Our two-socket rack servers now carry processors that air can't cool, and the racks have a coolant manifold.
We need a cold plate loop: a cold plate for each processor, joined by hose, with a plug for the manifold at each free end.

1. Heat: 350 W per processor, case at most 70 °C, with 1.0 l/min of 25% propylene glycol for the whole loop, arriving at 40 °C. Pressure loss at most 0.3 bar.
2. Pressure: 6 bar in use, no leak at 15 bar. No aluminium or zinc may touch the coolant.
3. Socket (LGA 4677), measured from the centre of the lid's top: lid 47 x 68 mm; four sprung M4 studs at ±31, ±51.5 mm, with tips 15.7 mm up and 6 mm collars ending 5 mm below the tips. Each is drawn up 2 mm, where it pulls 300 N. Tightening is by T30 driver at 0.9 N m.
4. The socket has four hooks at ±22, ±61.5 mm, level with the lid's top and open outward. The plate must be held to them by hand before tightening starts, so that it can't rock.
5. Space when fitted: 28 mm above the lid, and 95 mm between the memory banks along the lid's long sides.
6. Hose runs: sockets 270 mm apart; 1.3 m to the supply, 1.9 m to the return.
7. Plugs to UQD04, shutting themselves when pulled: nose 11.07 mm, 16.1 mm long; ball groove 11.4 mm, from 21.5 to 25.7 mm behind the tip. The socket's 7.14 mm stem pushes the valve in 10.4 mm; the valve's spring may resist with 20 N.
8. Service: a T30 driver is the only tool, no loose parts, and no coolant joint parted except at the manifold. A hose may be tugged sideways with 100 N at a fitting.
9. Dry mass at most 1.3 kg. Hose and plastics to UL94 V-0.
10. 1,000 loops a year, at a factory cost of 400 dollars or less.

**Design reasoning**

**What the numbers ask**

- Coolant carries 1 l/min × 1.02 kg/l × 3.9 kJ/kgK / 60 = 66 W/K, so each processor warms it by 5.3 K.
- Four studs press each plate down with 1,200 N.
- The first nut to be tightened tips the plate over the lid's edge: 300 N × 17.5 mm / 95.5 mm = 55 N on the far hooks. I let one hook take it all.

**Design decisions**

1. **Two identical plates in series.** A parallel loop would give the second processor coolant about 3 K cooler on average, but its two tees raise the hose ends from 6 to 12. Series is cheaper and has fewer places to leak. The second plate is the first turned half round.

2. **Fins fine enough for 350 W.** Milled channels 1 mm wide between 1 mm walls, 2 mm deep, give about 3,570 mm² at 1,480 W/m²K: a 66 K rise, where 30 K is allowed from inlet to case. I skive 57 copper fins, 0.2 mm thick with 0.4 mm gaps, 2 mm high and 42 mm long. They and their floor give 10,500 mm² at about 4,100 W/m²K and 90% efficiency: 9 K. The base is 57 x 74 mm, so it covers the lid all round.

3. **A roof tied down by the fins.** A bolted, gasketed cover would span the 34.6 mm room freely. With the same 1.5 mm roof it would see 0.5 × 1.5 MPa × (34.6/1.5)² = 400 MPa at proof pressure. Brazing the cover to rim and fin tips leaves only the two 10 mm headers unsupported. At the thinnest place, the 1.2 mm under the seam round each port, the stress is 0.5 × 1.5 × (10/1.2)² = 52 MPa. Brazed copper yields at about 70.

4. **Hoses that leave between the memory banks.** A barb pointing sideways would end 29 mm from the centre line, and a hose curving at 100 mm radius would then run into the memory. The elbows therefore point lengthwise, and inward over the plate: the hose has 63 mm from the barb's tip to the frame's end in which to start its curve. The ports stand 16 mm apart across the plate, so each 12.5 mm hose passes the other elbow.
   - A tug of 100 N at the barb's tip gives 100 × 15 / 18.9 mm³ = 79 MPa at its root. That would bend brazed copper, so the elbow is low-carbon 304 stainless.
   - A 15.5 mm copper collar under each elbow bridges the header from fins to rim and lengthens the socket from 1.5 to 3.5 mm. It also lifts the hose clamp 1.8 mm clear of the cover.

5. **A light frame for the stud load.** The frame is 6061-T6, 80 x 118 x 5.5 mm, and bears on the base's flange. At the pocket's edge the two 11.3 mm rails alone would see 600 N × 14.3 mm / 114 mm³ = 75 MPa, of 240. Steel would add about 150 g a frame and bring the loop to 1.47 kg. Four M3 screws, 3 mm engaged in the flange, only keep frame and plate together.

6. **Nuts that wait for the plate to seat.** Each nut floats 3 mm. Its thread starts 7.3 mm above the frame and the stud ends at 10 mm, so it rides up 2.7 mm on the tip while the plate settles on the lid. Tightened, it bears straight on the frame at 300 N / 54.4 mm² = 5.5 MPa, which is little for moulded PPS-GF40. But full torque also jams it on the stud's collar, with about 900 N mm / (0.2 × 4 mm) = 1,125 N in its thread. Whether the plastic bears that, warm and for years, has to be worked out before release. With 8,000 nuts a year, the cost aim decides for moulding against turned and broached steel.

7. **A wire bail for each hook.** Fixed hooks on the frame would need the plate to slide sideways, but the stud holes leave only 0.4 mm. Instead a cranked 1.2 mm wire swings 30° outward and carries its toe 3.5 mm, to under the hook and 3° past centre. Unlocked, it stands over its nut and blocks the driver, so the bails get locked first.

8. **One retainer for every corner.** A symmetrical PA6-GF30 moulding snaps onto the frame and keeps nut and bail captive. It carries none of the clamping load.

9. **A plug with its valve flush at the nose.** The body is 316, turned from 18 mm hexagon bar. A poppet with an O-ring shuts in a 7.25 mm seat and travels 10.6 mm. Its spring (0.8 mm wire, 12 coils, 41.5 mm free, 0.63 N/mm) gives 10 N shut and 17 N open. The tail screws in behind an O-ring, so thread-locker stays on the dry side.

10. **Hose from the reel.** Braided EPDM, 6 x 12.5 mm, V-0, rated 300 psi (20.7 bar), cut to 465, 1,499 and 2,219 mm. It is laid by hand, so it needs no formed bends.

**Making the pieces**

- Base: mill, skive, top the fins; after brazing, tap and skim the contact face.
- Cover: mill in two set-ups. Port collar: turn and broach an oblong hole, which aims the elbow.
- Elbow: saw, mill, turn the barb, nickel strike for the braze.
- Frame: mill from plate, anodise black. Its notches keep the cutter's 0.8 mm radius.
- Retainer and nut: injection mould with draft; tap the nut.
- Bails: bend spring-hard 301 wire, one program mirrored.
- Plug body, poppet, tail: turn from 316, passivate. Spring: coil and preset.
- Bought: M3 x 5 countersunk screws with locking patch, O-rings 5.5 x 1 and 10 x 1, ear clamps, 0.2 mm phase-change pads, hose.

**Putting the loop together**

1. Stack base, cover, collars and elbows with silver-copper foil; vacuum braze, leak test, tap, skim, nickel plate.
2. Lay the frame on the flange and drive four screws.
3. Spring a bail onto each retainer, stand a nut over each stud hole, and snap the retainer over it.
4. Slide open clamps on the hoses, push the hoses onto the elbows, pinch the ears.
5. Fit poppet, spring and O-rings in each plug body, screw in the tail, and join the plug to its hose.
6. Pressure test, flush, dry, apply the pads.

**Check against the brief**

1. Case: to be tested. Estimate for the second plate: 48 °C mean coolant + 9 K at the fins + 4 K through base and pad = 61 °C. Pressure loss: to be tested, estimated at 0.10 bar.
2. 6 and 15 bar: to be tested; the seam's 52 MPa is the thinnest margin. Coolant touches only copper, braze, nickel, stainless and EPDM: met.
3. Lid covered, stud pattern and T30 drive: met. Frame and nuts at full load and torque: to be tested. Stud and hook positions are confirmed on the socket's drawing before tooling.
4. Held before tightening: to be tested. At 55 N the bail's wire reaches 55 × 4 / 0.17 = 1,300 MPa, of about 1,350. Tightening crosswise in steps keeps it lower, but 4% leaves nothing for the wire's bend, which starts just there. A thicker wire, with bearings to match, must be worked out before tooling.
5. Height: met, 25.5 mm over the clamp ears. Width: met, 83.5 mm over the locked bails. A bail left unlocked stands 29.5 mm high.
6. Hose runs: met, with 1.47 and 2.19 m free of the barbs.
7. Nose 11.07 x 16.1 mm, groove 11.4 mm from 21.5 to 25.7 mm, stroke 10.6 mm for the 10.4 asked, spring 17 N of 20 allowed: met. Sealing on release: to be tested.
8. T30 only, captive parts, no joint opened: met. Tug: barb 79 MPa, plug's nose 76 MPa; the port's roof and the hose's grip are to be tested.
9. Mass: met, 1.17 kg. V-0: met for hose and retainer; to be confirmed for the nut's grade.
10. Cost: not costed; the parts and work must be priced at 1,000 a year against the 400 dollars before release. Identical plates, moulded nuts and retainers, and reel hose serve it.

Trade-offs I accept: the soft copper flange settles slightly at the first mounting, and its face bows by an estimated 0.035 mm, which the pad fills. The retainer's catches have 0.1 mm of room, so the first shots are gauged. Fingers have little room round the frame, 7.5 mm at its long sides, so lifting a plate out is to be tried in the server. That stays open: if it fails, the frame must get a grip.

design.py (build123d, millimetres) builds the pieces and their assembly, and ends with product, the parts list, where each made piece names the folder of its shop programs. Its other words: bodies: what moves as one, the first standing still; joins: how the copies of a body hold; joints: a tree, each at 0 in the pose drawn; holds_by: the pair that keeps a setting, or hand, or load; stops: copies that meet at the end of a range; springs: their two ends; order: each copy with the way it comes from, and how far; show: about six seconds of the product at work; prop: only held or worked on; bends: pressed aside as the other moves; part_of: the larger machine; carries: the load of its use; yearly: how many are made in a year; spec: the ratings, loads, sizes and flows of such a product; tools: tool points with their payload.

FILE: design.py
"""Dual CPU cold plate loop: two brazed copper cold plates in series, with a UQD04 plug at each free end."""
from math import copysign, cos, radians, sin, sqrt, tan

from build123d import *


ON_FLOOR = (Align.CENTER, Align.CENTER, Align.MIN)
POINT = tan(radians(20))  # length of a 140 degree drill's point, for each mm of its radius

# The server's processor (LGA 4677 package) and the interface patch on its lid
CHIP_W, CHIP_L, CHIP_T, SUBSTRATE_T = 56.5, 77.5, 4.3, 1.8
LID_W, LID_L, PATCH_T = 47, 68, 0.2

# Base and cover, vacuum brazed with silver-copper foil at the rim and at the fins' tips; the fins stand on a pilot that locates the cover
PLATE_W, PLATE_L, PLATE_R, FLANGE_T, PILOT_H, BRAZE_GAP = 57, 74, 10, 3.5, 0.5, 0.04
FIN_T, FIN_PITCH, FIN_H, FIN_L, FINS, ROOT_Z = 0.2, 0.6, 2, 42, 57, FLANGE_T + PILOT_H
ROOM_W, ROOM_L, ROOM_R, ROOM_H = (FINS + 1) * FIN_PITCH - FIN_T, 62, 3, PILOT_H + FIN_H
CROWN_W, CROWN_L, CROWN_R, COVER_T, CHAMFER = 41, 68, 5, 4, 0.3
PORT_X, PORT_Y = 8, 25
PORTS = [(-PORT_X, PORT_Y), (PORT_X, -PORT_Y)]

# Port collar: brazed into a shallow seat of the cover, which leaves a seam all round it
PORT_COLLAR_D, PORT_COLLAR_H, SEAM_D, SEAM_H = 15.5, 2, 16.3, 0.3
PORT_D, SOCKET_W, SOCKET_L, SOCKET_R = 6, 10, 8, 2.6  # the oblong socket through collar and cover aims the elbow's barb
SPIGOT_H = PORT_COLLAR_H + COVER_T - ROOM_H

# Frame, on the stud pattern of the LGA 4677 socket, and its ISO 7046 screws
FRAME_W, FRAME_L, FRAME_T, EAR_L, WINDOW_GAP = 80, 118, 5.5, 115, 0.2
TONGUE_W, NOTCH_W, NOTCH_H, CLIP = 36, 4, 4, 4.5
NOTCH_R = 0.8  # the square notches keep the radius of the smallest cutter
STUD_X, STUD_Y = 31, 51.5
STUDS = [(STUD_X, STUD_Y), (-STUD_X, STUD_Y), (-STUD_X, -STUD_Y), (STUD_X, -STUD_Y)]
STUD_HOLE, FUNNEL_D, PEG_HOLE, PEG_X = 6.4, 9, 2.2, 7
PEGS = [(x + copysign(PEG_X, x), y) for x, y in STUDS]
SLOT_X, SLOT_L, SLOT_W = 29.5, 16, 2
LEG_Y = EAR_L / 2 - STUD_Y  # from a stud to the frame's end, and to its slot
SLOTS = [(i * SLOT_X, j * (STUD_Y - LEG_Y - SLOT_W / 2)) for i in (1, -1) for j in (1, -1)]
SCREW_X, SCREW_Y = 25, 24
SCREWS = [(i * SCREW_X, j * SCREW_Y) for i in (1, -1) for j in (1, -1)]
SCREW_D, SCREW_L, SCREW_HEAD, HEAD_H, SCREW_HOLE, SINK_D = 3, 5, 5.5, 1.65, 3.4, 6.3
RECESS_D, RECESS_W, RECESS_H = 3.2, 0.7, 1.8

# Elbow, barb for 6 mm hose, hose and ear clamp
BLOCK_W, BLOCK_H, BARB_Z = 12, 13, 6.3
ELBOW_MOUTH = Location((0, -BLOCK_W / 2, BARB_Z), (90, 0, 0))  # the barb's shoulder, z along the barb
BARB_D, RIDGE_D, TIP_D, RIDGE_AT, RIDGE_LAND, BARB_L = 6.6, 7.4, 5.6, 11, 0.5, 15
BORE_D, PORT_TOP = 5, 9
HOSE_BORE, HOSE_D = 6, 12.5
CLAMP_D, CLAMP_W, BAND_T, PINCH_W, PINCH_L, PINCH_T, PINCH_H, CHANNEL_ARC = 11.6, 7, 0.6, 7, 6, 2.2, 2.8, 110

# Nut: ISO 10664 T30 drive; its flange bears straight on the frame. The socket's sprung stud has a collar 6 across and 5 of M4 thread, which ends 10 above the frame
NUT_D, NUT_H, NUT_FLANGE_D, NUT_FLANGE_T, LOBES_D, FLANK_D, CORE_D = 8.7, 16.5, 10.5, 2.5, 5.7, 5.1, 4.1
DRIVE_H, STUD_D, STUD_PITCH, FLOAT = 3, 4, 0.7, 3  # the nut rides up on the stud's tip until it is screwed down
COLLAR_ROOM, ENTRY_D = 7, 4.6  # the stud's collar is drawn up into the nut, and stops it there

# Bail: unlocked it stands over its nut, and it swings outward to lock; angles from upright
WIRE_D, BAIL_W, BAIL_H, BAIL_R, UNLOCKED, LOCKED = 1.2, 14.4, 24, 3.5, 21, 51
PIVOT_X, PIVOT_Z, KNEE_R, TOE_Y = -8.5, 0.8, 1.8, 10.6  # the toe is the stub that stands out past the frame's end, beside the retainer's leg
CRANK_L, CRANK_Y, PAST_CENTRE, LEG_END = 7, 7.6, 3, 1.5  # the crank swings the toe under the hook of the socket's bolster plate, and past centre

# Retainer: z = 0 on the frame, +x outward. It keeps nut and bail captive, and carries none of the clamping load
DRAFT, SHUT_OFF, PLAY = 0.6, 3, 0.1
DECK_Z, DECK_T, DECK_IN, DECK_OUT, DECK_W, DECK_CHAMFER = 4, 1.3, -10.5, 8.2, BAIL_W - WIRE_D, 1
SOLE_T, SOLE_CHAMFER, LUG_X, LUG_Y, RIM_T, WELL_L = DECK_Z - DECK_T, 4, 4.2, 7.6, 1.2, 3.5
CAGE_R, CAGE_T, CAGE_ARC, FINGER_ARC = NUT_FLANGE_D / 2 + 0.2, 1.5, 100, 36
LIP_R, LIP_Z, LIP_T = NUT_D / 2 + 0.2, NUT_FLANGE_T + FLOAT, 1.2
CHEEK_T, CHEEK_H = LUG_Y - LEG_Y - PLAY, LIP_Z + LIP_T - DECK_Z  # the cheeks carry the bail's load from the deck to legs and sole
LEG_T, LEG_W, CATCH, CATCH_LAND, CATCH_H, BLADE_T = 1, 2.5, 0.65, 0.3, 1.6, 1.1  # the legs snap under the frame
LEG_L, NECK_X, POST_X, RIB_END, RIB_Y, PEG_H = DECK_Z + FRAME_T + PLAY, -2, 2.7, -4.6, (3.8, 5.2), 1.5
LEGS = [Location((0, side * (LEG_Y + PLAY), -FRAME_T - PLAY), (180, 0, -side * 90)) for side in (1, -1)]
LOCK_X = PIVOT_X + (DECK_Z - PIVOT_Z) * tan(radians(LOCKED)) + WIRE_D / 2 / cos(radians(LOCKED))
UNLOCK_X = PIVOT_X + (DECK_Z - PIVOT_Z) * tan(radians(UNLOCKED)) - WIRE_D / 2 / cos(radians(UNLOCKED))
PIP_X = PIVOT_X + (LIP_Z - PIVOT_Z) * tan(radians(LOCKED + UNLOCKED) / 2)
PIP_R, PIP_H, TOOTH_H = 1.2, 0.5, 0.9  # the bail's legs snap over a 45 degree pip, with 3 to 4 N at the top bar

# Plug to UQD04: z runs from the tip toward the hose
NOSE_D, NOSE_L, COLLAR_D, COLLAR_Z, GROOVE_D, GROOVE_Z, SEATED = 11.07, 16.1, 15.4, (19, 21), 11.4, (21.5, 25.7), 29.4
SHOULDER_Z, HEX_AF, HEX_BEVEL, PLUG_L, EDGE, CONE = 27, 18, 2, 35, 0.4, tan(radians(30))
STROKE = 10.6  # the 10.4 of UQD04, and 0.2 to spare
SEAT_D, SEAT_L, BREAK, LEAD_IN = 7.25, 2.5, 0.15, tan(radians(20))  # the seat takes the 7.14 stem of a UQD04 socket
THROAT_D, CHAMBER_D, CHAMBER_Z, FIT = 8, 10, 5, 0.1
CORD, RING_D, RING_W, RING_AT = 1, 5.6, 1.3, 0.7  # O-rings, and the poppet's groove
THREAD_D, THREAD_PITCH, THREAD_Z, RELIEF_W = 13, 0.5, 27.8, 0.9  # M13 x 0.5, on the dry side of the tail's O-ring
GLAND_D, GLAND_Z, HEAD_D, HEAD_Z, TAIL_Z = THREAD_D - THREAD_PITCH, (27, 27.75), 15, 33, 26.5
RELIEF_D, TAIL_LAND, POPPET_L = GLAND_D - 2 * FIT, 0.6, TAIL_Z - STROKE
NECK_D, SKIRT_D, SKIRT_BEVEL, PASSAGE_D, PASSAGE_Z = 7.5, CHAMBER_D - FIT, 0.7, 7, 5.5
CROSS_D, CROSS_Z, CROSS_HOLES, POCKET_D, POCKET_Z = 5, 5, 3, 8.9, (8, 33.5)
PIN_D, PIN_R, PIN_H = 1.5, 5.9, 1.2  # holes for a pin spanner
SPRING_D, SPRING_WIRE, SPRING_L = 8.6, 0.8, POCKET_Z[1] - POCKET_Z[0]

# How the loop lies
CHIPS = [Location((-135.5, 3, 0), (0, 0, -8.5)), Location((134.5, 3, 0), (0, 0, 188))]
PLUGS = [Location((111.5, -91.5, 17), (0, 0, 3)) * Rot(100, 0, 0) * Rot(0, 0, 18), Location((-234, -48.5, 10), (0, 0, 6)) * Rot(90, 0, 0) * Rot(0, 0, 10)]
CLAMP_PLACES = [(5.5, 10, 180), (5.5, -10, 0), (5.5, 0, 180), (5.5, 0, 0), (7, 45, 180), (7, -95, 180)]  # from the shoulder, turn, flip
LOW = HOSE_D / 2
SUPPLY_RUN = [(-150, -38, 19.5), (-155.5, -93, 12), (-157.5, -146, 7), (-146.5, -200, LOW), (-117, -253, LOW), (-66, -290, LOW), (-4, -303, LOW), (56, -290, LOW),
              (106, -253, LOW), (132.5, -200, LOW), (136, -147, LOW), (121, -92, LOW), (86, -51.5, LOW), (34, -26, LOW), (-19, -25, LOW), (-72, -45, LOW),
              (-117.5, -91, LOW), (-135, -146, LOW), (-128, -200, LOW), (-94, -253, LOW), (-52, -279, LOW), (-5, -287, LOW), (44, -276, LOW), (95.5, -227, LOW), (112.5, -176, LOW)]
LINK_RUN = [(-124.5, 23.5, 20), (-114, 57.5, 19), (-84.5, 100, 18), (-40.5, 130, 17.5), (12.5, 140, 17.5), (65.5, 129, 17.5), (108, 99, 18), (132.5, 55.5, 19), (140, 21.5, 20)]
RETURN_RUN = [(130.5, -40, 19.5), (140, -94, 12), (149, -147, 7), (147, -200, LOW), (126, -253, LOW), (71, -299, LOW), (-4, -318, LOW), (-77, -300, LOW),
              (-135.5, -253, LOW), (-176, -200, LOW), (-200, -146, LOW), (-212.5, -63, LOW), (-197, 20, LOW), (-164, 79.5, LOW), (-90, 132, LOW), (0, 153, LOW),
              (92, 131, LOW), (164.5, 75.5, LOW), (196, 17, LOW), (214, -65, LOW), (204.5, -147, LOW), (168.5, -227, LOW), (126, -277, LOW), (66, -317, LOW),
              (-4, -333, LOW), (-75, -317, LOW), (-136, -276, LOW), (-180, -227, LOW), (-211, -173, 7), (-224, -132, 9)]


def turned(points, mode=Mode.ADD):
    """Revolves a closed outline of (radius, z) about Z, in the open BuildPart."""
    with BuildSketch(Plane.XZ) as outline:
        Polygon(*points, align=None)
    revolve(outline.sketch, Axis.Z, mode=mode)


def barb(z):
    """The barb's outline from its shoulder at z to its tip."""
    return [(BARB_D / 2, z), (BARB_D / 2, z + RIDGE_AT), (RIDGE_D / 2, z + RIDGE_AT), (RIDGE_D / 2, z + RIDGE_AT + RIDGE_LAND), (TIP_D / 2, z + BARB_L)]


def room_outline(gap=0):
    return RectangleRounded(ROOM_W - 2 * gap, ROOM_L - 2 * gap, ROOM_R - gap)


def socket_outline(gap=0):
    return RectangleRounded(SOCKET_W - 2 * gap, SOCKET_L - 2 * gap, SOCKET_R - gap)


def make_base():
    pilot = room_outline(BRAZE_GAP)
    with BuildPart() as base:
        with BuildSketch():
            RectangleRounded(PLATE_W, PLATE_L, PLATE_R)
            with Locations(SCREWS):
                Circle(SCREW_D / 2, mode=Mode.SUBTRACT)
        extrude(amount=FLANGE_T)
        extrude(pilot, amount=ROOT_Z)
        with BuildSketch(Plane.XY.offset(ROOT_Z)), GridLocations(FIN_PITCH, 0, FINS, 1):
            Rectangle(FIN_T, FIN_L)
        extrude(amount=FIN_H)
    return base.part


def make_cover():
    room, socket = room_outline(), socket_outline()
    with BuildPart() as cover:
        with BuildSketch():
            RectangleRounded(CROWN_W, CROWN_L, CROWN_R)
        extrude(amount=COVER_T)
        chamfer(cover.edges().group_by(Axis.Z)[-1], CHAMFER)
        extrude(room, amount=ROOM_H, mode=Mode.SUBTRACT)
        with Locations(Plane.XY.offset(COVER_T)), Locations(PORTS):
            Hole(SEAM_D / 2, SEAM_H)
        with BuildSketch(), Locations(PORTS):
            add(socket)
        extrude(amount=COVER_T, mode=Mode.SUBTRACT)
    return cover.part


def make_port_collar():
    socket = socket_outline()
    with BuildPart() as collar:
        Cylinder(PORT_COLLAR_D / 2, SEAM_H + PORT_COLLAR_H, align=ON_FLOOR)
        chamfer(collar.edges().group_by(Axis.Z)[-1], CHAMFER)
        extrude(socket, amount=SEAM_H + PORT_COLLAR_H, mode=Mode.SUBTRACT)
    return collar.part


def make_elbow():
    spigot = socket_outline(BRAZE_GAP)
    with BuildPart() as stem:
        turned([(0, 0), *barb(0), (0, BARB_L)])
    with BuildPart() as elbow:
        Box(BLOCK_W, BLOCK_W, BLOCK_H, align=ON_FLOOR)
        extrude(spigot, amount=-SPIGOT_H)
        with Locations(ELBOW_MOUTH):
            add(stem.part)
        with BuildSketch(Plane.XZ), Locations((0, BARB_Z)):
            Circle(BORE_D / 2)
        extrude(amount=BLOCK_W / 2 + BARB_L, mode=Mode.SUBTRACT)
        turned([(0, -SPIGOT_H), (PORT_D / 2, -SPIGOT_H), (PORT_D / 2, PORT_TOP), (0, PORT_TOP + PORT_D / 2 * POINT)], Mode.SUBTRACT)
    return elbow.part


def frame_outline(radius=NOTCH_R):
    """Both ends are alike: a tongue between two notches, one square ear and one clipped."""
    w, ear, tongue, notch = FRAME_W / 2, EAR_L / 2, TONGUE_W / 2, FRAME_L / 2 - NOTCH_H
    half = [(tongue + NOTCH_W, ear), (tongue + NOTCH_W, notch), (tongue, notch), (tongue, FRAME_L / 2)]
    end = [(w, ear - CLIP), (w - CLIP, ear), *half, *[(-x, y) for x, y in reversed(half)], (-w, ear)]
    with BuildSketch() as outline:
        Polygon(*end, *[(-x, -y) for x, y in end], align=None)
        fillet([v for v in outline.vertices() if abs(abs(v.Y) - notch) < 0.01], radius)
    return outline.sketch


def make_frame():
    outline = frame_outline()
    with BuildPart() as frame:
        with BuildSketch():
            add(outline)
            RectangleRounded(CROWN_W + 2 * WINDOW_GAP, CROWN_L + 2 * WINDOW_GAP, CROWN_R + WINDOW_GAP, mode=Mode.SUBTRACT)
            with Locations(SLOTS):
                SlotOverall(SLOT_L, SLOT_W, mode=Mode.SUBTRACT)
        extrude(amount=FRAME_T)
        with BuildSketch():  # pocket for the base's flange
            RectangleRounded(PLATE_W + 2 * WINDOW_GAP, PLATE_L + 2 * WINDOW_GAP, PLATE_R + WINDOW_GAP)
        extrude(amount=FLANGE_T, mode=Mode.SUBTRACT)
        with Locations(-Plane.XY), Locations(STUDS):
            CounterSinkHole(STUD_HOLE / 2, FUNNEL_D / 2, counter_sink_angle=90)
        with Locations(Plane.XY.offset(FRAME_T)):
            with Locations(PEGS):
                Hole(PEG_HOLE / 2)
            with Locations(SCREWS):
                CounterSinkHole(SCREW_HOLE / 2, SINK_D / 2, counter_sink_angle=90)
    return frame.part


def make_screw():
    with BuildPart() as screw:
        turned([(0, 0), (SCREW_HEAD / 2, 0), (SCREW_HEAD / 2, (SCREW_HEAD - SINK_D) / 2), (SCREW_D / 2, -HEAD_H), (SCREW_D / 2, -SCREW_L), (0, -SCREW_L)])
        for plane in (Plane.XZ, Plane.YZ):
            with BuildSketch(plane):
                Trapezoid(RECESS_D, RECESS_H, 60, rotation=180, align=(Align.CENTER, Align.MIN))
            extrude(amount=RECESS_W / 2, both=True, mode=Mode.SUBTRACT)
    return screw.part


def make_nut(hole=STUD_D):
    slope = tan(radians(DRAFT))
    with BuildPart() as nut:
        turned([(hole / 2, COLLAR_ROOM + (ENTRY_D - hole) / 2), (ENTRY_D / 2, COLLAR_ROOM), (STUD_HOLE / 2 - COLLAR_ROOM * slope, COLLAR_ROOM), (STUD_HOLE / 2, 0),
                (NUT_FLANGE_D / 2, 0), (NUT_FLANGE_D / 2, NUT_FLANGE_T), (NUT_D / 2, NUT_FLANGE_T), (NUT_D / 2 - (NUT_H - NUT_FLANGE_T) * slope, NUT_H), (hole / 2, NUT_H)])
        with BuildSketch(Plane.XY.offset(NUT_H)):
            with BuildLine():
                for k in range(0, 360, 60):
                    for middle, half, radius in ((k, 12, LOBES_D / 2), (k + 30, 18, CORE_D / 2)):
                        ThreePointArc(*[Vector(r, 0).rotate(Axis.Z, middle + a) for r, a in ((FLANK_D / 2, -half), (radius, 0), (FLANK_D / 2, half))])
            make_face()
        extrude(amount=-DRIVE_H, mode=Mode.SUBTRACT)
    return nut.part


def bail_path(hand):
    """The wire's centre line about its pivot, the Y axis, with the legs upright: toe, crank, axle, leg, top bar, free leg. hand is the side of the toe."""
    crank, leg = radians(LOCKED - PAST_CENTRE), BAIL_W / 2
    x, z = CRANK_L * sin(crank), -CRANK_L * cos(crank)
    corners = [(x, TOE_Y, z), (x, CRANK_Y, z), (0, CRANK_Y, 0), (0, -leg, 0), (0, -leg, BAIL_H), (0, leg, BAIL_H), (0, leg, LEG_END)]
    with BuildLine() as path:
        FilletPolyline(*[(x, hand * y, z) for x, y, z in corners], radius=[KNEE_R, KNEE_R, KNEE_R, BAIL_R, BAIL_R])
    return path.wire()


def make_bail(hand):
    path = bail_path(hand)
    with BuildPart() as bail:
        with BuildSketch(Plane(path @ 0, z_dir=path % 0)):
            Circle(WIRE_D / 2)
        sweep(path=path)
        chamfer([edge for end in bail.faces().filter_by(GeomType.PLANE) for edge in end.edges()], CHAMFER)
    return bail.part


def snap_leg(length, blade=False):
    """A leg from its root at z = -length to its catch at z = 0, with the barb toward -X; or the mould's blade, which comes to the catch past the root."""
    lean, spread = length * tan(radians(DRAFT)), length * tan(radians(SHUT_OFF))
    barb_side = [(lean + LEG_T, -length), (LEG_T - lean, CATCH_H), (PLAY, CATCH_H), (-CATCH, CATCH_LAND), (-CATCH, 0)]
    with BuildPart() as leg:
        with BuildSketch(Plane.XZ):
            Polygon((0, 0), (lean, -length), *([(-BLADE_T - spread, -length), (-BLADE_T, 0)] if blade else barb_side), align=None)
        extrude(amount=LEG_W, both=True)
        with BuildSketch(Plane.YZ), Locations((0, -length)):
            Trapezoid(LEG_W + 2 * spread, length + CATCH_H, 90 - SHUT_OFF, align=(Align.CENTER, Align.MIN))
        extrude(amount=LEG_W, both=True, mode=Mode.INTERSECT)
    return leg.part


def both_sides(*half):
    """An outline from its half on the +Y side, in the open BuildSketch."""
    Polygon(*reversed(half), *[(x, -y) for x, y in half], align=None)


def open_top(reach):
    """The room between the retainer's lugs and round its finger, down to the sole."""
    with BuildPart() as room:
        with BuildSketch(Plane.XY.offset(DECK_Z)):
            both_sides((NECK_X, LEG_Y + PLAY), (LUG_X, LEG_Y + PLAY), (LUG_X, reach), (reach, reach))
        extrude(amount=SOLE_T - DECK_Z, taper=SHUT_OFF)
    return room.part


def nut_room():
    """The room under the retainer's lips, in which the nut's flange turns and floats."""
    with BuildPart() as room:
        Cone(CAGE_R + LIP_Z * tan(radians(SHUT_OFF)), CAGE_R, LIP_Z, align=ON_FLOOR)
    return room.part

def make_retainer():
    under, side, cage = DECK_Z - DECK_T, DECK_W / 2, CAGE_R + CAGE_T
    top, room, corner = open_top(DECK_W), nut_room(), (DECK_IN, side - DECK_CHAMFER)
    legs, blades = [[place * leg for place in LEGS] for leg in (snap_leg(LEG_L), snap_leg(LEG_L + CHEEK_H, blade=True))]
    with BuildPart() as pip:
        turned([(0, -RIM_T), (PIP_R, -RIM_T), (PIP_R, 0), (PIP_R - PIP_H, PIP_H), (0, PIP_H)])
    with BuildPart() as retainer:
        with BuildSketch(Plane.XY.offset(DECK_Z)), GridLocations(0, 2 * LUG_Y - CHEEK_T, 1, 2):  # cheeks, on whose ramps the locked bail stops
            Rectangle(2 * LUG_X, CHEEK_T)
        extrude(amount=CHEEK_H, taper=DRAFT)
        split(bisect_by=Plane((LOCK_X, 0, DECK_Z), z_dir=Vector(1, 0).rotate(Axis.Y, LOCKED)))
        with BuildSketch(Plane.XY.offset(under)):  # deck, with the lugs under the cheeks
            both_sides(corner, (DECK_IN + DECK_CHAMFER, side), (LOCK_X, side), (LOCK_X, LUG_Y), (LUG_X, LUG_Y))
        extrude(amount=DECK_T)
        with BuildSketch(Plane.XY.offset(under)):  # sole, and the ribs that bear the bail's axle
            both_sides((POST_X, LUG_Y), (LUG_X, LUG_Y), (LUG_X, LEG_Y), (DECK_OUT, LEG_Y - SOLE_CHAMFER))
            with Locations([(DECK_IN, k * sum(RIB_Y) / 2) for k in (1, -1)]):
                Rectangle(RIB_END - DECK_IN, RIB_Y[1] - RIB_Y[0], align=(Align.MIN, Align.CENTER))
        extrude(amount=-under, taper=DRAFT)
        add(top, mode=Mode.SUBTRACT)
        with BuildSketch(Plane.XY.offset(DECK_Z)):  # rim, with the teeth that stop the unlocked bail
            both_sides(corner, (DECK_IN + DECK_CHAMFER + TOOTH_H, side + TOOTH_H), (UNLOCK_X, side + TOOTH_H), (UNLOCK_X, side), (NECK_X, side))
            with Locations((DECK_IN + RIM_T, 0)):
                RectangleRounded(WELL_L, DECK_W - 2 * RIM_T, RIM_T, align=(Align.MIN, Align.CENTER), mode=Mode.SUBTRACT)
        extrude(amount=LIP_Z - DECK_Z)
        for middle, arc in ((180, CAGE_ARC), (0, FINGER_ARC)):  # cage and finger, whose lips reach over the nut's flange
            with BuildSketch(Plane.XZ.rotated((0, 0, middle - arc / 2))):
                Polygon((LIP_R, 0), (cage, 0), (cage, under), (cage - 2 * PLAY, LIP_Z + LIP_T), (LIP_R, LIP_Z + LIP_T), align=None)
            revolve(axis=Axis.Z, revolution_arc=arc)
        add(room, mode=Mode.SUBTRACT)
        with BuildSketch(Plane.XZ), Locations((PIVOT_X, 0)):  # the axle's bearings, closed by the frame
            Trapezoid(WIRE_D + 3 * PLAY, PIVOT_Z + WIRE_D / 2 + PLAY, 88, align=(Align.CENTER, Align.MIN))
        extrude(amount=side, both=True, mode=Mode.SUBTRACT)
        with BuildSketch(), Locations((PEG_X, 0)):
            Circle(PEG_HOLE / 2 - PLAY)
        extrude(amount=-PEG_H)
        with Locations([Location((PIP_X, k * side, LIP_Z), (-k * 90, 0, 0)) for k in (1, -1)]):
            add(pip.part)
        add(legs)
        add(blades, mode=Mode.SUBTRACT)
    return retainer.part


def plug_outline():
    """The turned outside of the plug, from the tip's rim to the hexagon."""
    return [(NOSE_D / 2 - EDGE, 0), (NOSE_D / 2, EDGE / CONE), (NOSE_D / 2, NOSE_L), *[(COLLAR_D / 2, z) for z in COLLAR_Z], *[(GROOVE_D / 2, z) for z in GROOVE_Z],
            (COLLAR_D / 2, SHOULDER_Z), (COLLAR_D / 2, SEATED), (HEX_AF / 2 - EDGE, SEATED), (HEX_AF / 2 - EDGE + HEX_BEVEL, SEATED + HEX_BEVEL * CONE)]


def seat_outline(d_from, d_to):
    """The valve's seat, and the cone behind it that leads the O-ring in."""
    return [(d_from / 2, SEAT_L), (d_to / 2, SEAT_L + (d_to - d_from) / 2 / LEAD_IN), (d_to / 2, CHAMBER_Z)]


def gland_outline():
    """The bores for the tail's head, thread and O-ring, from the plug's rear face inward."""
    return [(HEAD_D / 2, PLUG_L), (HEAD_D / 2, HEAD_Z), (THREAD_D / 2, HEAD_Z), (THREAD_D / 2, THREAD_Z), (GLAND_D / 2, THREAD_Z), (GLAND_D / 2, GLAND_Z[0])]


def make_plug_body():
    with BuildPart() as body:
        turned([(SEAT_D / 2, BREAK), (SEAT_D / 2 + BREAK, 0), *plug_outline(), (HEX_AF / 2 - EDGE + HEX_BEVEL, PLUG_L - HEX_BEVEL * CONE), (HEX_AF / 2 - EDGE, PLUG_L),
                *gland_outline(), (CHAMBER_D / 2, GLAND_Z[0]), (CHAMBER_D / 2, CHAMBER_Z), *reversed(seat_outline(SEAT_D, THROAT_D))])
        with BuildSketch():
            RegularPolygon(HEX_AF / 2, 6, major_radius=False)
        extrude(amount=PLUG_L, mode=Mode.INTERSECT)
    return body.part


def poppet_outline():
    """From the back rim of the head to the end of the skirt, whose shoulder stops on the body's."""
    return [*seat_outline(SEAT_D - FIT, NECK_D), (SKIRT_D / 2 - SKIRT_BEVEL * LEAD_IN, CHAMBER_Z), (SKIRT_D / 2, CHAMBER_Z + SKIRT_BEVEL), (SKIRT_D / 2, POPPET_L)]


def make_poppet():
    head = (SEAT_D - FIT) / 2
    with BuildPart() as poppet:
        turned([(0, 0), (head, 0), (head, RING_AT), (RING_D / 2, RING_AT), (RING_D / 2, RING_AT + RING_W), (head, RING_AT + RING_W), *poppet_outline(),
                (POCKET_D / 2, POPPET_L), (POCKET_D / 2, POCKET_Z[0]), (PASSAGE_D / 2, POCKET_Z[0]), (PASSAGE_D / 2, PASSAGE_Z), (0, PASSAGE_Z - PASSAGE_D / 2 * POINT)])
        with Locations((0, 0, CROSS_Z)), PolarLocations(0, CROSS_HOLES):
            Cylinder(CROSS_D / 2, SKIRT_D, rotation=(0, 90, 0), align=ON_FLOOR, mode=Mode.SUBTRACT)
    return poppet.part


def tail_outline():
    """From the pilot, which stops the poppet, over the face that squeezes the O-ring, to the thread's start."""
    land = GLAND_Z[1] + TAIL_LAND
    return [(SKIRT_D / 2, TAIL_Z), (SKIRT_D / 2, GLAND_Z[1]), (RELIEF_D / 2, GLAND_Z[1]), (RELIEF_D / 2, land), (THREAD_D / 2, land + (THREAD_D - RELIEF_D) / 2)]


def make_tail():
    head, relief = (HEAD_D - FIT) / 2, HEAD_Z - RELIEF_W
    with BuildPart() as tail:
        turned([(POCKET_D / 2, TAIL_Z), *tail_outline(), (THREAD_D / 2, relief), (RELIEF_D / 2, relief), (RELIEF_D / 2, HEAD_Z), (head, HEAD_Z), (head, PLUG_L), *barb(PLUG_L),
                (BORE_D / 2, PLUG_L + BARB_L), (BORE_D / 2, POCKET_Z[1] + (PASSAGE_D - BORE_D) / 2 / CONE), (PASSAGE_D / 2, POCKET_Z[1]), (POCKET_D / 2, POCKET_Z[1])])
        with BuildSketch(Plane.XY.offset(PLUG_L)), PolarLocations(PIN_R, 2):
            Circle(PIN_D / 2)
        extrude(amount=-PIN_H, mode=Mode.SUBTRACT)
    return tail.part


def make_spring():
    with BuildPart() as spring:
        with BuildSketch():
            Circle(SPRING_D / 2)
            Circle(SPRING_D / 2 - SPRING_WIRE, mode=Mode.SUBTRACT)
        extrude(amount=SPRING_L)
    return spring.part


def make_o_ring(bore):
    with BuildPart() as ring:
        Torus((bore + CORD) / 2, CORD / 2)
    return ring.part


def make_clamp():
    """About Z, with the pinched ear toward +Y and the hooked overlap beside it."""
    outer, hanging = CLAMP_D / 2 + BAND_T, (Align.CENTER, Align.MAX)
    with BuildPart() as clamp:
        with BuildSketch():
            Circle(outer + BAND_T)
            Polygon((0, 0), (0, CLAMP_D), (-CLAMP_D, CLAMP_D), (-CLAMP_D, -outer), align=None, mode=Mode.INTERSECT)
            Circle(outer)
            Circle(CLAMP_D / 2, mode=Mode.SUBTRACT)
        extrude(amount=CLAMP_W / 2, both=True)
        with BuildSketch():  # ear
            for inset, mode in ((0, Mode.ADD), (BAND_T, Mode.SUBTRACT)):
                with Locations((0, outer + PINCH_H - inset)):
                    RectangleRounded(PINCH_W - 2 * inset, PINCH_T - 2 * inset, 1 - inset, align=hanging, mode=mode)
                    Rectangle(PINCH_W / 2 - 2 * inset, PINCH_H + BAND_T / 2 - inset, align=hanging, mode=mode)
        extrude(amount=PINCH_L / 2, both=True)
        with BuildSketch(Plane.XZ.offset(-outer - PINCH_H)):  # dimple
            RectangleRounded(PINCH_W - 3, PINCH_L - 3, 1)
        extrude(amount=2 * BAND_T / 3, mode=Mode.SUBTRACT)
        with PolarLocations(outer + BAND_T, 3, 140, 75):  # hooks
            Box(2 * BAND_T, 2 * BAND_T, CLAMP_W / 3)
        with BuildSketch(Plane.XZ.rotated((0, 0, 45 - CHANNEL_ARC))), Locations((outer, 0)):  # embossed channel, in which the band's tongue slides
            Rectangle(BAND_T, CLAMP_W / 3)
        revolve(axis=Axis.Z, revolution_arc=CHANNEL_ARC)
    return clamp.part


def hose_path(name):
    """Straight over the barbs at both mouths; between them, pairs of tangent arcs through the points of its run."""
    start, run, end = HOSES[name]
    (a, a_way), (b, b_way) = [(MOUTHS[k].position, MOUTHS[k].z_axis.direction) for k in (start, end)]
    points = [a + a_way * BARB_L, *map(Vector, run), b + b_way * BARB_L]
    ways = [a_way, *[Edge.make_three_point_arc(*points[k:k + 3]).tangent_at(points[k + 1]) for k in range(len(run))], -b_way]
    ways = [Vector(t.X, t.Y, 0).normalized() if p.Z == LOW else t for p, t in zip(points, ways)]  # level where it lies on the floor
    with BuildLine() as path:
        Line(a, points[0])
        for p, q, t, u in zip(points, points[1:], ways, ways[1:]):
            along, bend = (q - p).dot(t + u), 2 * (1 - t.dot(u))
            reach = (q - p).length ** 2 / (along + sqrt(along ** 2 + bend * (q - p).length ** 2))
            middle = (p + q + (t - u) * reach) / 2
            TangentArc(p, middle, tangent=t)
            TangentArc(q, middle, tangent=-u)
        Line(points[-1], b)
    return path.wire()


def make_hose(name):
    path = hose_path(name)
    with BuildPart() as hose:
        with BuildSketch(Plane(path @ 0, z_dir=path % 0)):
            Circle(HOSE_D / 2)
            Circle(HOSE_BORE / 2, mode=Mode.SUBTRACT)
        sweep(path=path)
    return hose.part


def make_patch():
    with BuildPart() as patch:
        Box(LID_W, LID_L, PATCH_T, align=ON_FLOOR)
    return patch.part


def make_processor():
    with BuildPart() as processor:
        Box(CHIP_W, CHIP_L, SUBSTRATE_T, align=ON_FLOOR)
        Box(LID_W, LID_L, CHIP_T, align=ON_FLOOR)
    return processor.part


BASES = [chip * Pos(0, 0, CHIP_T + PATCH_T) for chip in CHIPS]
COVERS = [base * Pos(0, 0, FLANGE_T) for base in BASES]
COLLARS = [cover * Location((x, y, COVER_T - SEAM_H), (0, 0, 0 if y > 0 else 180)) for cover in COVERS for x, y in PORTS]
ELBOWS = [collar * Pos(0, 0, SEAM_H + PORT_COLLAR_H) for collar in COLLARS]
CORNERS = [base * Location((x, y, FRAME_T), (0, 0, 0 if x > 0 else 180)) for base in BASES for x, y in STUDS]
LEANS = [LOCKED] + [UNLOCKED] * 7
PIVOTS = [corner * Pos(PIVOT_X, 0, PIVOT_Z) for corner in CORNERS]
BAILS = [pivot * Rot(0, lean, 0) for pivot, lean in zip(PIVOTS, LEANS)]  # right and left in turn, so that each toe lies at the frame's end
MOUTHS = [elbow * ELBOW_MOUTH for elbow in ELBOWS] + [plug * Pos(0, 0, PLUG_L) for plug in PLUGS]
HOSES = {"Supply hose": (0, SUPPLY_RUN, 4), "Link hose": (1, LINK_RUN, 2), "Return hose": (3, RETURN_RUN, 5)}  # mouth, run, mouth
CLAMPS = [mouth * Location((0, 0, along), (0, 0, turn)) * Rot(0, flip, 0) for mouth, (along, turn, flip) in zip(MOUTHS, CLAMP_PLACES)]

if __name__ == "__main__":
    processor, patch, base, cover, elbow, frame, screw = make_processor(), make_patch(), make_base(), make_cover(), make_elbow(), make_frame(), make_screw()
    collar, retainer, nut, right_bail, left_bail, clamp = make_port_collar(), make_retainer(), make_nut(), make_bail(1), make_bail(-1), make_clamp()
    body, poppet, tail, spring, poppet_seal, tail_seal = make_plug_body(), make_poppet(), make_tail(), make_spring(), make_o_ring(5.5), make_o_ring(10)
    supply, link, back = map(make_hose, HOSES)
    assembly = Compound(children=[
        *[place * base for place in BASES],  # Base
        *[place * cover for place in COVERS],  # Cover
        *[place * collar for place in COLLARS],  # Port collar
        *[place * elbow for place in ELBOWS],  # Elbow
        *[place * frame for place in BASES],  # Frame
        *[place * Location((x, y, FRAME_T), (0, 0, 30)) * screw for place in BASES for x, y in SCREWS],  # Screw
        *[place * retainer for place in CORNERS],  # Retainer
        *[place * nut for place in CORNERS],  # Nut
        *[place * right_bail for place in BAILS[0::2]],  # Right bail
        *[place * left_bail for place in BAILS[1::2]],  # Left bail
        *[place * body for place in PLUGS],  # Plug body
        *[place * poppet for place in PLUGS],  # Poppet
        *[place * Pos(0, 0, RING_AT + RING_W / 2) * poppet_seal for place in PLUGS],  # Poppet seal
        *[place * Pos(0, 0, POCKET_Z[0]) * spring for place in PLUGS],  # Spring
        *[place * tail for place in PLUGS],  # Tail
        *[place * Pos(0, 0, sum(GLAND_Z) / 2) * tail_seal for place in PLUGS],  # Tail seal
        Location() * supply,  # Supply hose-1
        Location() * link,  # Link hose-1
        Location() * back,  # Return hose-1
        *[place * clamp for place in CLAMPS],  # Ear clamp
        *[place * Pos(0, 0, CHIP_T) * patch for place in CHIPS],  # Interface patch
        *[place * processor for place in CHIPS],  # Processor
    ])


def at(place, *point):
    """A point of that place, in the product's coordinates."""
    return [round(v, 4) for v in (place * Pos(*point)).position]


def way(place, *direction):
    """A direction of that place, in the product's coordinates."""
    return [round(v, 5) for v in (place * Pos(*direction)).position - place.position]


UP, DOWN = [0, 0, 1], [0, 0, -1]
EIGHT, TWO = list(enumerate(CORNERS, 1)), list(enumerate(PLUGS, 1))
BAIL = {n: f"{'Right' if n % 2 else 'Left'} bail-{(n + 1) // 2}" for n, _ in EIGHT}


def plate_steps(n):
    return [{"group": f"cold plate {n}", "steps": [{"put": [f"Base-{n}"]}, {"put": [f"Cover-{n}"], "from": UP, "travel": 10},
                                                   *[{"put": [f"{piece}-{2 * n - 1}", f"{piece}-{2 * n}"], "from": UP, "travel": 10} for piece in ("Port collar", "Elbow")]]},
            {"put": [f"@cold plate {n}"], "from": UP, "travel": 30}]


def corner_steps(n, corner):
    unlock = {"turn": {"at": at(PIVOTS[n - 1], 0, 0, 0), "axis": way(corner, 0, 1, 0), "angle": UNLOCKED - LOCKED}} if LEANS[n - 1] == LOCKED else {}
    return [{"group": f"corner {n}", "steps": [{"put": [f"Retainer-{n}"]}, {"put": [BAIL[n]], "path": [[0, 0, -1.8], way(corner, -25, 0, 0)], **unlock}]},
            {"put": [f"Nut-{n}"], "from": UP, "travel": 5}, {"put": [f"@corner {n}"], "from": UP, "travel": 25}]


def hose_steps(name, a, b):
    clamps = [{"put": [f"Ear clamp-{k + 1}"], "from": way(MOUTHS[k], 0, 0, -1), "travel": 12} for k in (a, b)]
    barbs = [MOUTHS[k].z_axis.direction for k in (a, b) if k < len(ELBOWS)]
    return [{"group": name, "steps": [{"put": [f"{name}-1"]}, *clamps]},
            {"put": [f"@{name}"], "from": list(sum(barbs, Vector()).normalized()), "travel": BARB_L + 1}]


def plug_steps(n, plug):
    rear, front = way(plug, 0, 0, 1), way(plug, 0, 0, -1)
    return [{"group": f"poppet {n}", "steps": [{"put": [f"Poppet-{n}"]}, {"put": [f"Poppet seal-{n}"], "from": front, "travel": 4}]},
            {"group": f"plug {n}", "steps": [{"put": [f"Plug body-{n}"]}, {"put": [f"@poppet {n}"], "from": rear, "travel": 36},
                                             {"put": [f"Spring-{n}"], "from": rear, "travel": 30}, {"put": [f"Tail seal-{n}"], "from": rear, "travel": 10},
                                             {"put": [f"Tail-{n}"], "from": rear, "travel": 10}]},
            {"put": [f"@plug {n}"], "from": front, "travel": BARB_L + 1}]


def made(folder, material, finish, **more):
    return {"folder": folder, "material": material, "finish": finish, **more}


def thread(male, d, pitch, z0, z1):
    return {"male": male, "d": d, "pitch": pitch, "from": [0, 0, z0], "to": [0, 0, z1]}


product = {
    "name": "Dual CPU cold plate loop",
    "yearly": 1000,
    "part_of": "two-socket rack server",
    "pieces": {
        "Base": made("base", "copper", "nickel"),
        "Cover": made("cover", "copper", "nickel"),
        "Port collar": made("port_collar", "copper", "nickel"),
        "Elbow": made("elbow", "stainless steel 304", "nickel"),  # 304L
        "Frame": made("frame", "aluminium 6061-T6", "#3c3f44 anodised aluminium"),
        "Retainer": made("retainer", "PA6-GF30 V0", "black plastic"),
        "Nut": made("nut", "PPS-GF40", "#b5a285 plastic"),
        "Right bail": made("right_bail", "stainless spring steel 301", "stainless steel", flexible=True),
        "Left bail": made("left_bail", "stainless spring steel 301", "stainless steel", flexible=True),
        "Plug body": made("plug_body", "stainless steel 316", "stainless steel", threads=[thread(False, THREAD_D, THREAD_PITCH, HEAD_Z, THREAD_Z)]),
        "Poppet": made("poppet", "stainless steel 316", "stainless steel"),
        "Tail": made("tail", "stainless steel 316", "stainless steel", threads=[thread(True, THREAD_D, THREAD_PITCH, GLAND_Z[1] + TAIL_LAND, HEAD_Z - RELIEF_W)]),
        "Spring": made("spring", "stainless spring steel 301", "stainless steel"),
        # cut from reel stock of braided EPDM coolant hose, 6 x 12.5, 300 psi, UL94 V-0; a hose is laid into its curves and takes no set
        **{name: made(name.lower().replace(" ", "_"), "rubber EPDM", "#2e3136 rubber") for name in HOSES},
        "Screw": {"bought": "ISO 7046 countersunk cross-recess screw M3 x 5 with locking patch", "material": "steel", "finish": "blackened steel",
                  "threads": [thread(True, SCREW_D, 0.5, -HEAD_H, -SCREW_L)]},
        "Poppet seal": {"bought": "ORING 5.5x1", "material": "rubber EPDM"},
        "Tail seal": {"bought": "ORING 10x1", "material": "rubber EPDM"},
        "Ear clamp": {"bought": "stepless ear clamp 13.8 x 7", "material": "stainless steel 304", "finish": "stainless steel"},
        "Interface patch": {"bought": "phase-change thermal pad 47 x 68 x 0.2, 8 W/mK", "material": "silicone", "finish": "grey plastic", "grams": 1.5},
        "Processor": {"bought": "LGA 4677 processor 350 W", "finish": "nickel", "grams": 110, "prop": True},
    },
    "bodies": {"loop": [], **{f"nut {n}": [f"Nut-{n}"] for n, _ in EIGHT}, **{f"bail {n}": [BAIL[n]] for n, _ in EIGHT},
               **{f"poppet {n}": [f"Poppet-{n}", f"Poppet seal-{n}"] for n, _ in TWO}},

    "joins": [*[[f"Cover-{n}", f"Base-{n}", "braze"] for n in (1, 2)],
              *[[f"Port collar-{n}", f"Cover-{(n + 1) // 2}", "braze"] for n in (1, 2, 3, 4)],
              *[[f"Elbow-{n}", f"Port collar-{n}", "braze"] for n in (1, 2, 3, 4)],
              *[[f"Retainer-{n}", f"Frame-{(n + 3) // 4}", "snap"] for n, _ in EIGHT],
              *[[f"Ear clamp-{k + 1}", f"{name}-1", "crimp"] for name, (a, _, b) in HOSES.items() for k in (a, b)],
              # a hose is pushed over its barb, and the crimped clamp squeezes it there
              *[[f"{name}-1", f"Elbow-{k + 1}" if k < 4 else f"Tail-{k - 3}", "crimp"] for name, (a, _, b) in HOSES.items() for k in (a, b)],
              *[[f"Tail-{n}", f"Plug body-{n}", "glue"] for n, _ in TWO],  # screwed home with thread-locker
              *[[f"Interface patch-{n}", f"Base-{n}", "glue"] for n in (1, 2)],  # it sticks by its own tack
              *[[f"Interface patch-{n}", f"Processor-{n}", "rests"] for n in (1, 2)]],
    # in the server a nut is a screw on its stud; alone it turns and floats
    "joints": [*[{"name": f"nut {n}", "type": "turn-slide", "on": "loop", "moves": f"nut {n}", "at": at(c, 0, 0, 0), "axis": UP, "range": [0, FLOAT]} for n, c in EIGHT],
               *[{"name": f"bail {n}", "type": "hinge", "on": "loop", "moves": f"bail {n}", "at": at(c, PIVOT_X, 0, PIVOT_Z), "axis": way(c, 0, 1, 0),
                  "range": [UNLOCKED - LEANS[n - 1], LOCKED - LEANS[n - 1]], "holds_by": [BAIL[n], f"Retainer-{n}"]} for n, c in EIGHT],
               *[{"name": f"poppet {n}", "type": "slide", "on": "loop", "moves": f"poppet {n}", "at": at(p, 0, 0, 0), "axis": way(p, 0, 0, 1), "range": [0, STROKE]} for n, p in TWO]],
    "stops": [*[{"joint": f"bail {n}", "at": end - LEANS[n - 1], "between": [BAIL[n], f"Retainer-{n}"]} for n, _ in EIGHT for end in (UNLOCKED, LOCKED)],
              *[{"joint": f"nut {n}.slide", "at": end, "between": [f"Nut-{n}", stop]} for n, _ in EIGHT for end, stop in ((0, f"Frame-{(n + 3) // 4}"), (FLOAT, f"Retainer-{n}"))],
              *[{"joint": f"poppet {n}", "at": end, "between": [f"Poppet-{n}", f"{stop}-{n}"]} for n, _ in TWO for end, stop in ((0, "Plug body"), (STROKE, "Tail"))]],
    "bends": [[BAIL[n], f"Retainer-{n}"] for n, _ in EIGHT],
    "springs": [{"copy": f"Spring-{n}", "from": ["loop", at(p, 0, 0, POCKET_Z[1])], "to": [f"poppet {n}", at(p, 0, 0, POCKET_Z[0])]} for n, p in TWO],
    "order": [*plate_steps(1), *plate_steps(2),
              {"put": ["Frame-1", "Frame-2"], "from": UP, "travel": 30},
              {"put": [f"Screw-{n}" for n, _ in EIGHT], "from": UP, "travel": 12},
              *[step for n, corner in EIGHT for step in corner_steps(n, corner)],
              *[step for name, (a, _, b) in HOSES.items() for step in hose_steps(name, a, b)],  # clamps go on open, and are pinched on the barbs
              *[step for n, plug in TWO for step in plug_steps(n, plug)],
              {"put": ["Interface patch-1", "Interface patch-2"], "from": DOWN, "travel": 5},
              {"put": ["Processor-1", "Processor-2"], "from": DOWN, "travel": 10}],
    "carries": [{"on": [f"Nut-{n}" for n in range(first, first + 4)], "newtons": 1200} for first in (1, 5)],
    "spec": {"watts": 700, "grams": 1170, "loop": {"of": "PG25", "lpm": 1.0, "bar": 6, "inlet": 40},
             "flows": [{"of": "water", "bar": 6, "in": at(PLUGS[0], 0, 0, -0.3), "out": at(PLUGS[1], 0, 0, -0.3),  # with 25% propylene glycol
                        "open": {"poppet 1": STROKE, "poppet 2": STROKE}, "shut": {"poppet 1": 0, "poppet 2": 0}}],
             "loads": [{"in": "Cover-1", "bar": 6}, {"in": "Plug body-1", "bar": 6}, {"on": "Nut-1", "newtons": 300, "way": DOWN}],
             "mates": [*[[f"Plug body-{n}", "UQD04 plug"] for n, _ in TWO], ["Nut-1", "M4"]],
             # both plugs are pulled, all eight bails unlocked, and both frames lifted together
             "swap": {"pull": UP, "grip": "Frame-1", "release": "bail 1", "tools": True, "undo": [f"Nut-{n}" for n, _ in EIGHT]}},
    "show": [{"move": {**{f"bail {n}": UNLOCKED - LEANS[n - 1] for n, _ in EIGHT}, **{f"nut {n}.slide": FLOAT for n, _ in EIGHT}}, "seconds": 1},
             {"move": {f"bail {n}": LOCKED - LEANS[n - 1] for n, _ in EIGHT}, "seconds": 1.5},
             {"move": {f"nut {n}.{part}": to for n, _ in EIGHT for part, to in (("turn", -360 * round(FLOAT / STUD_PITCH)), ("slide", 0))}, "seconds": 2.5},
             {"move": {"poppet 1": STROKE, "poppet 2": STROKE}, "seconds": 1}],
}
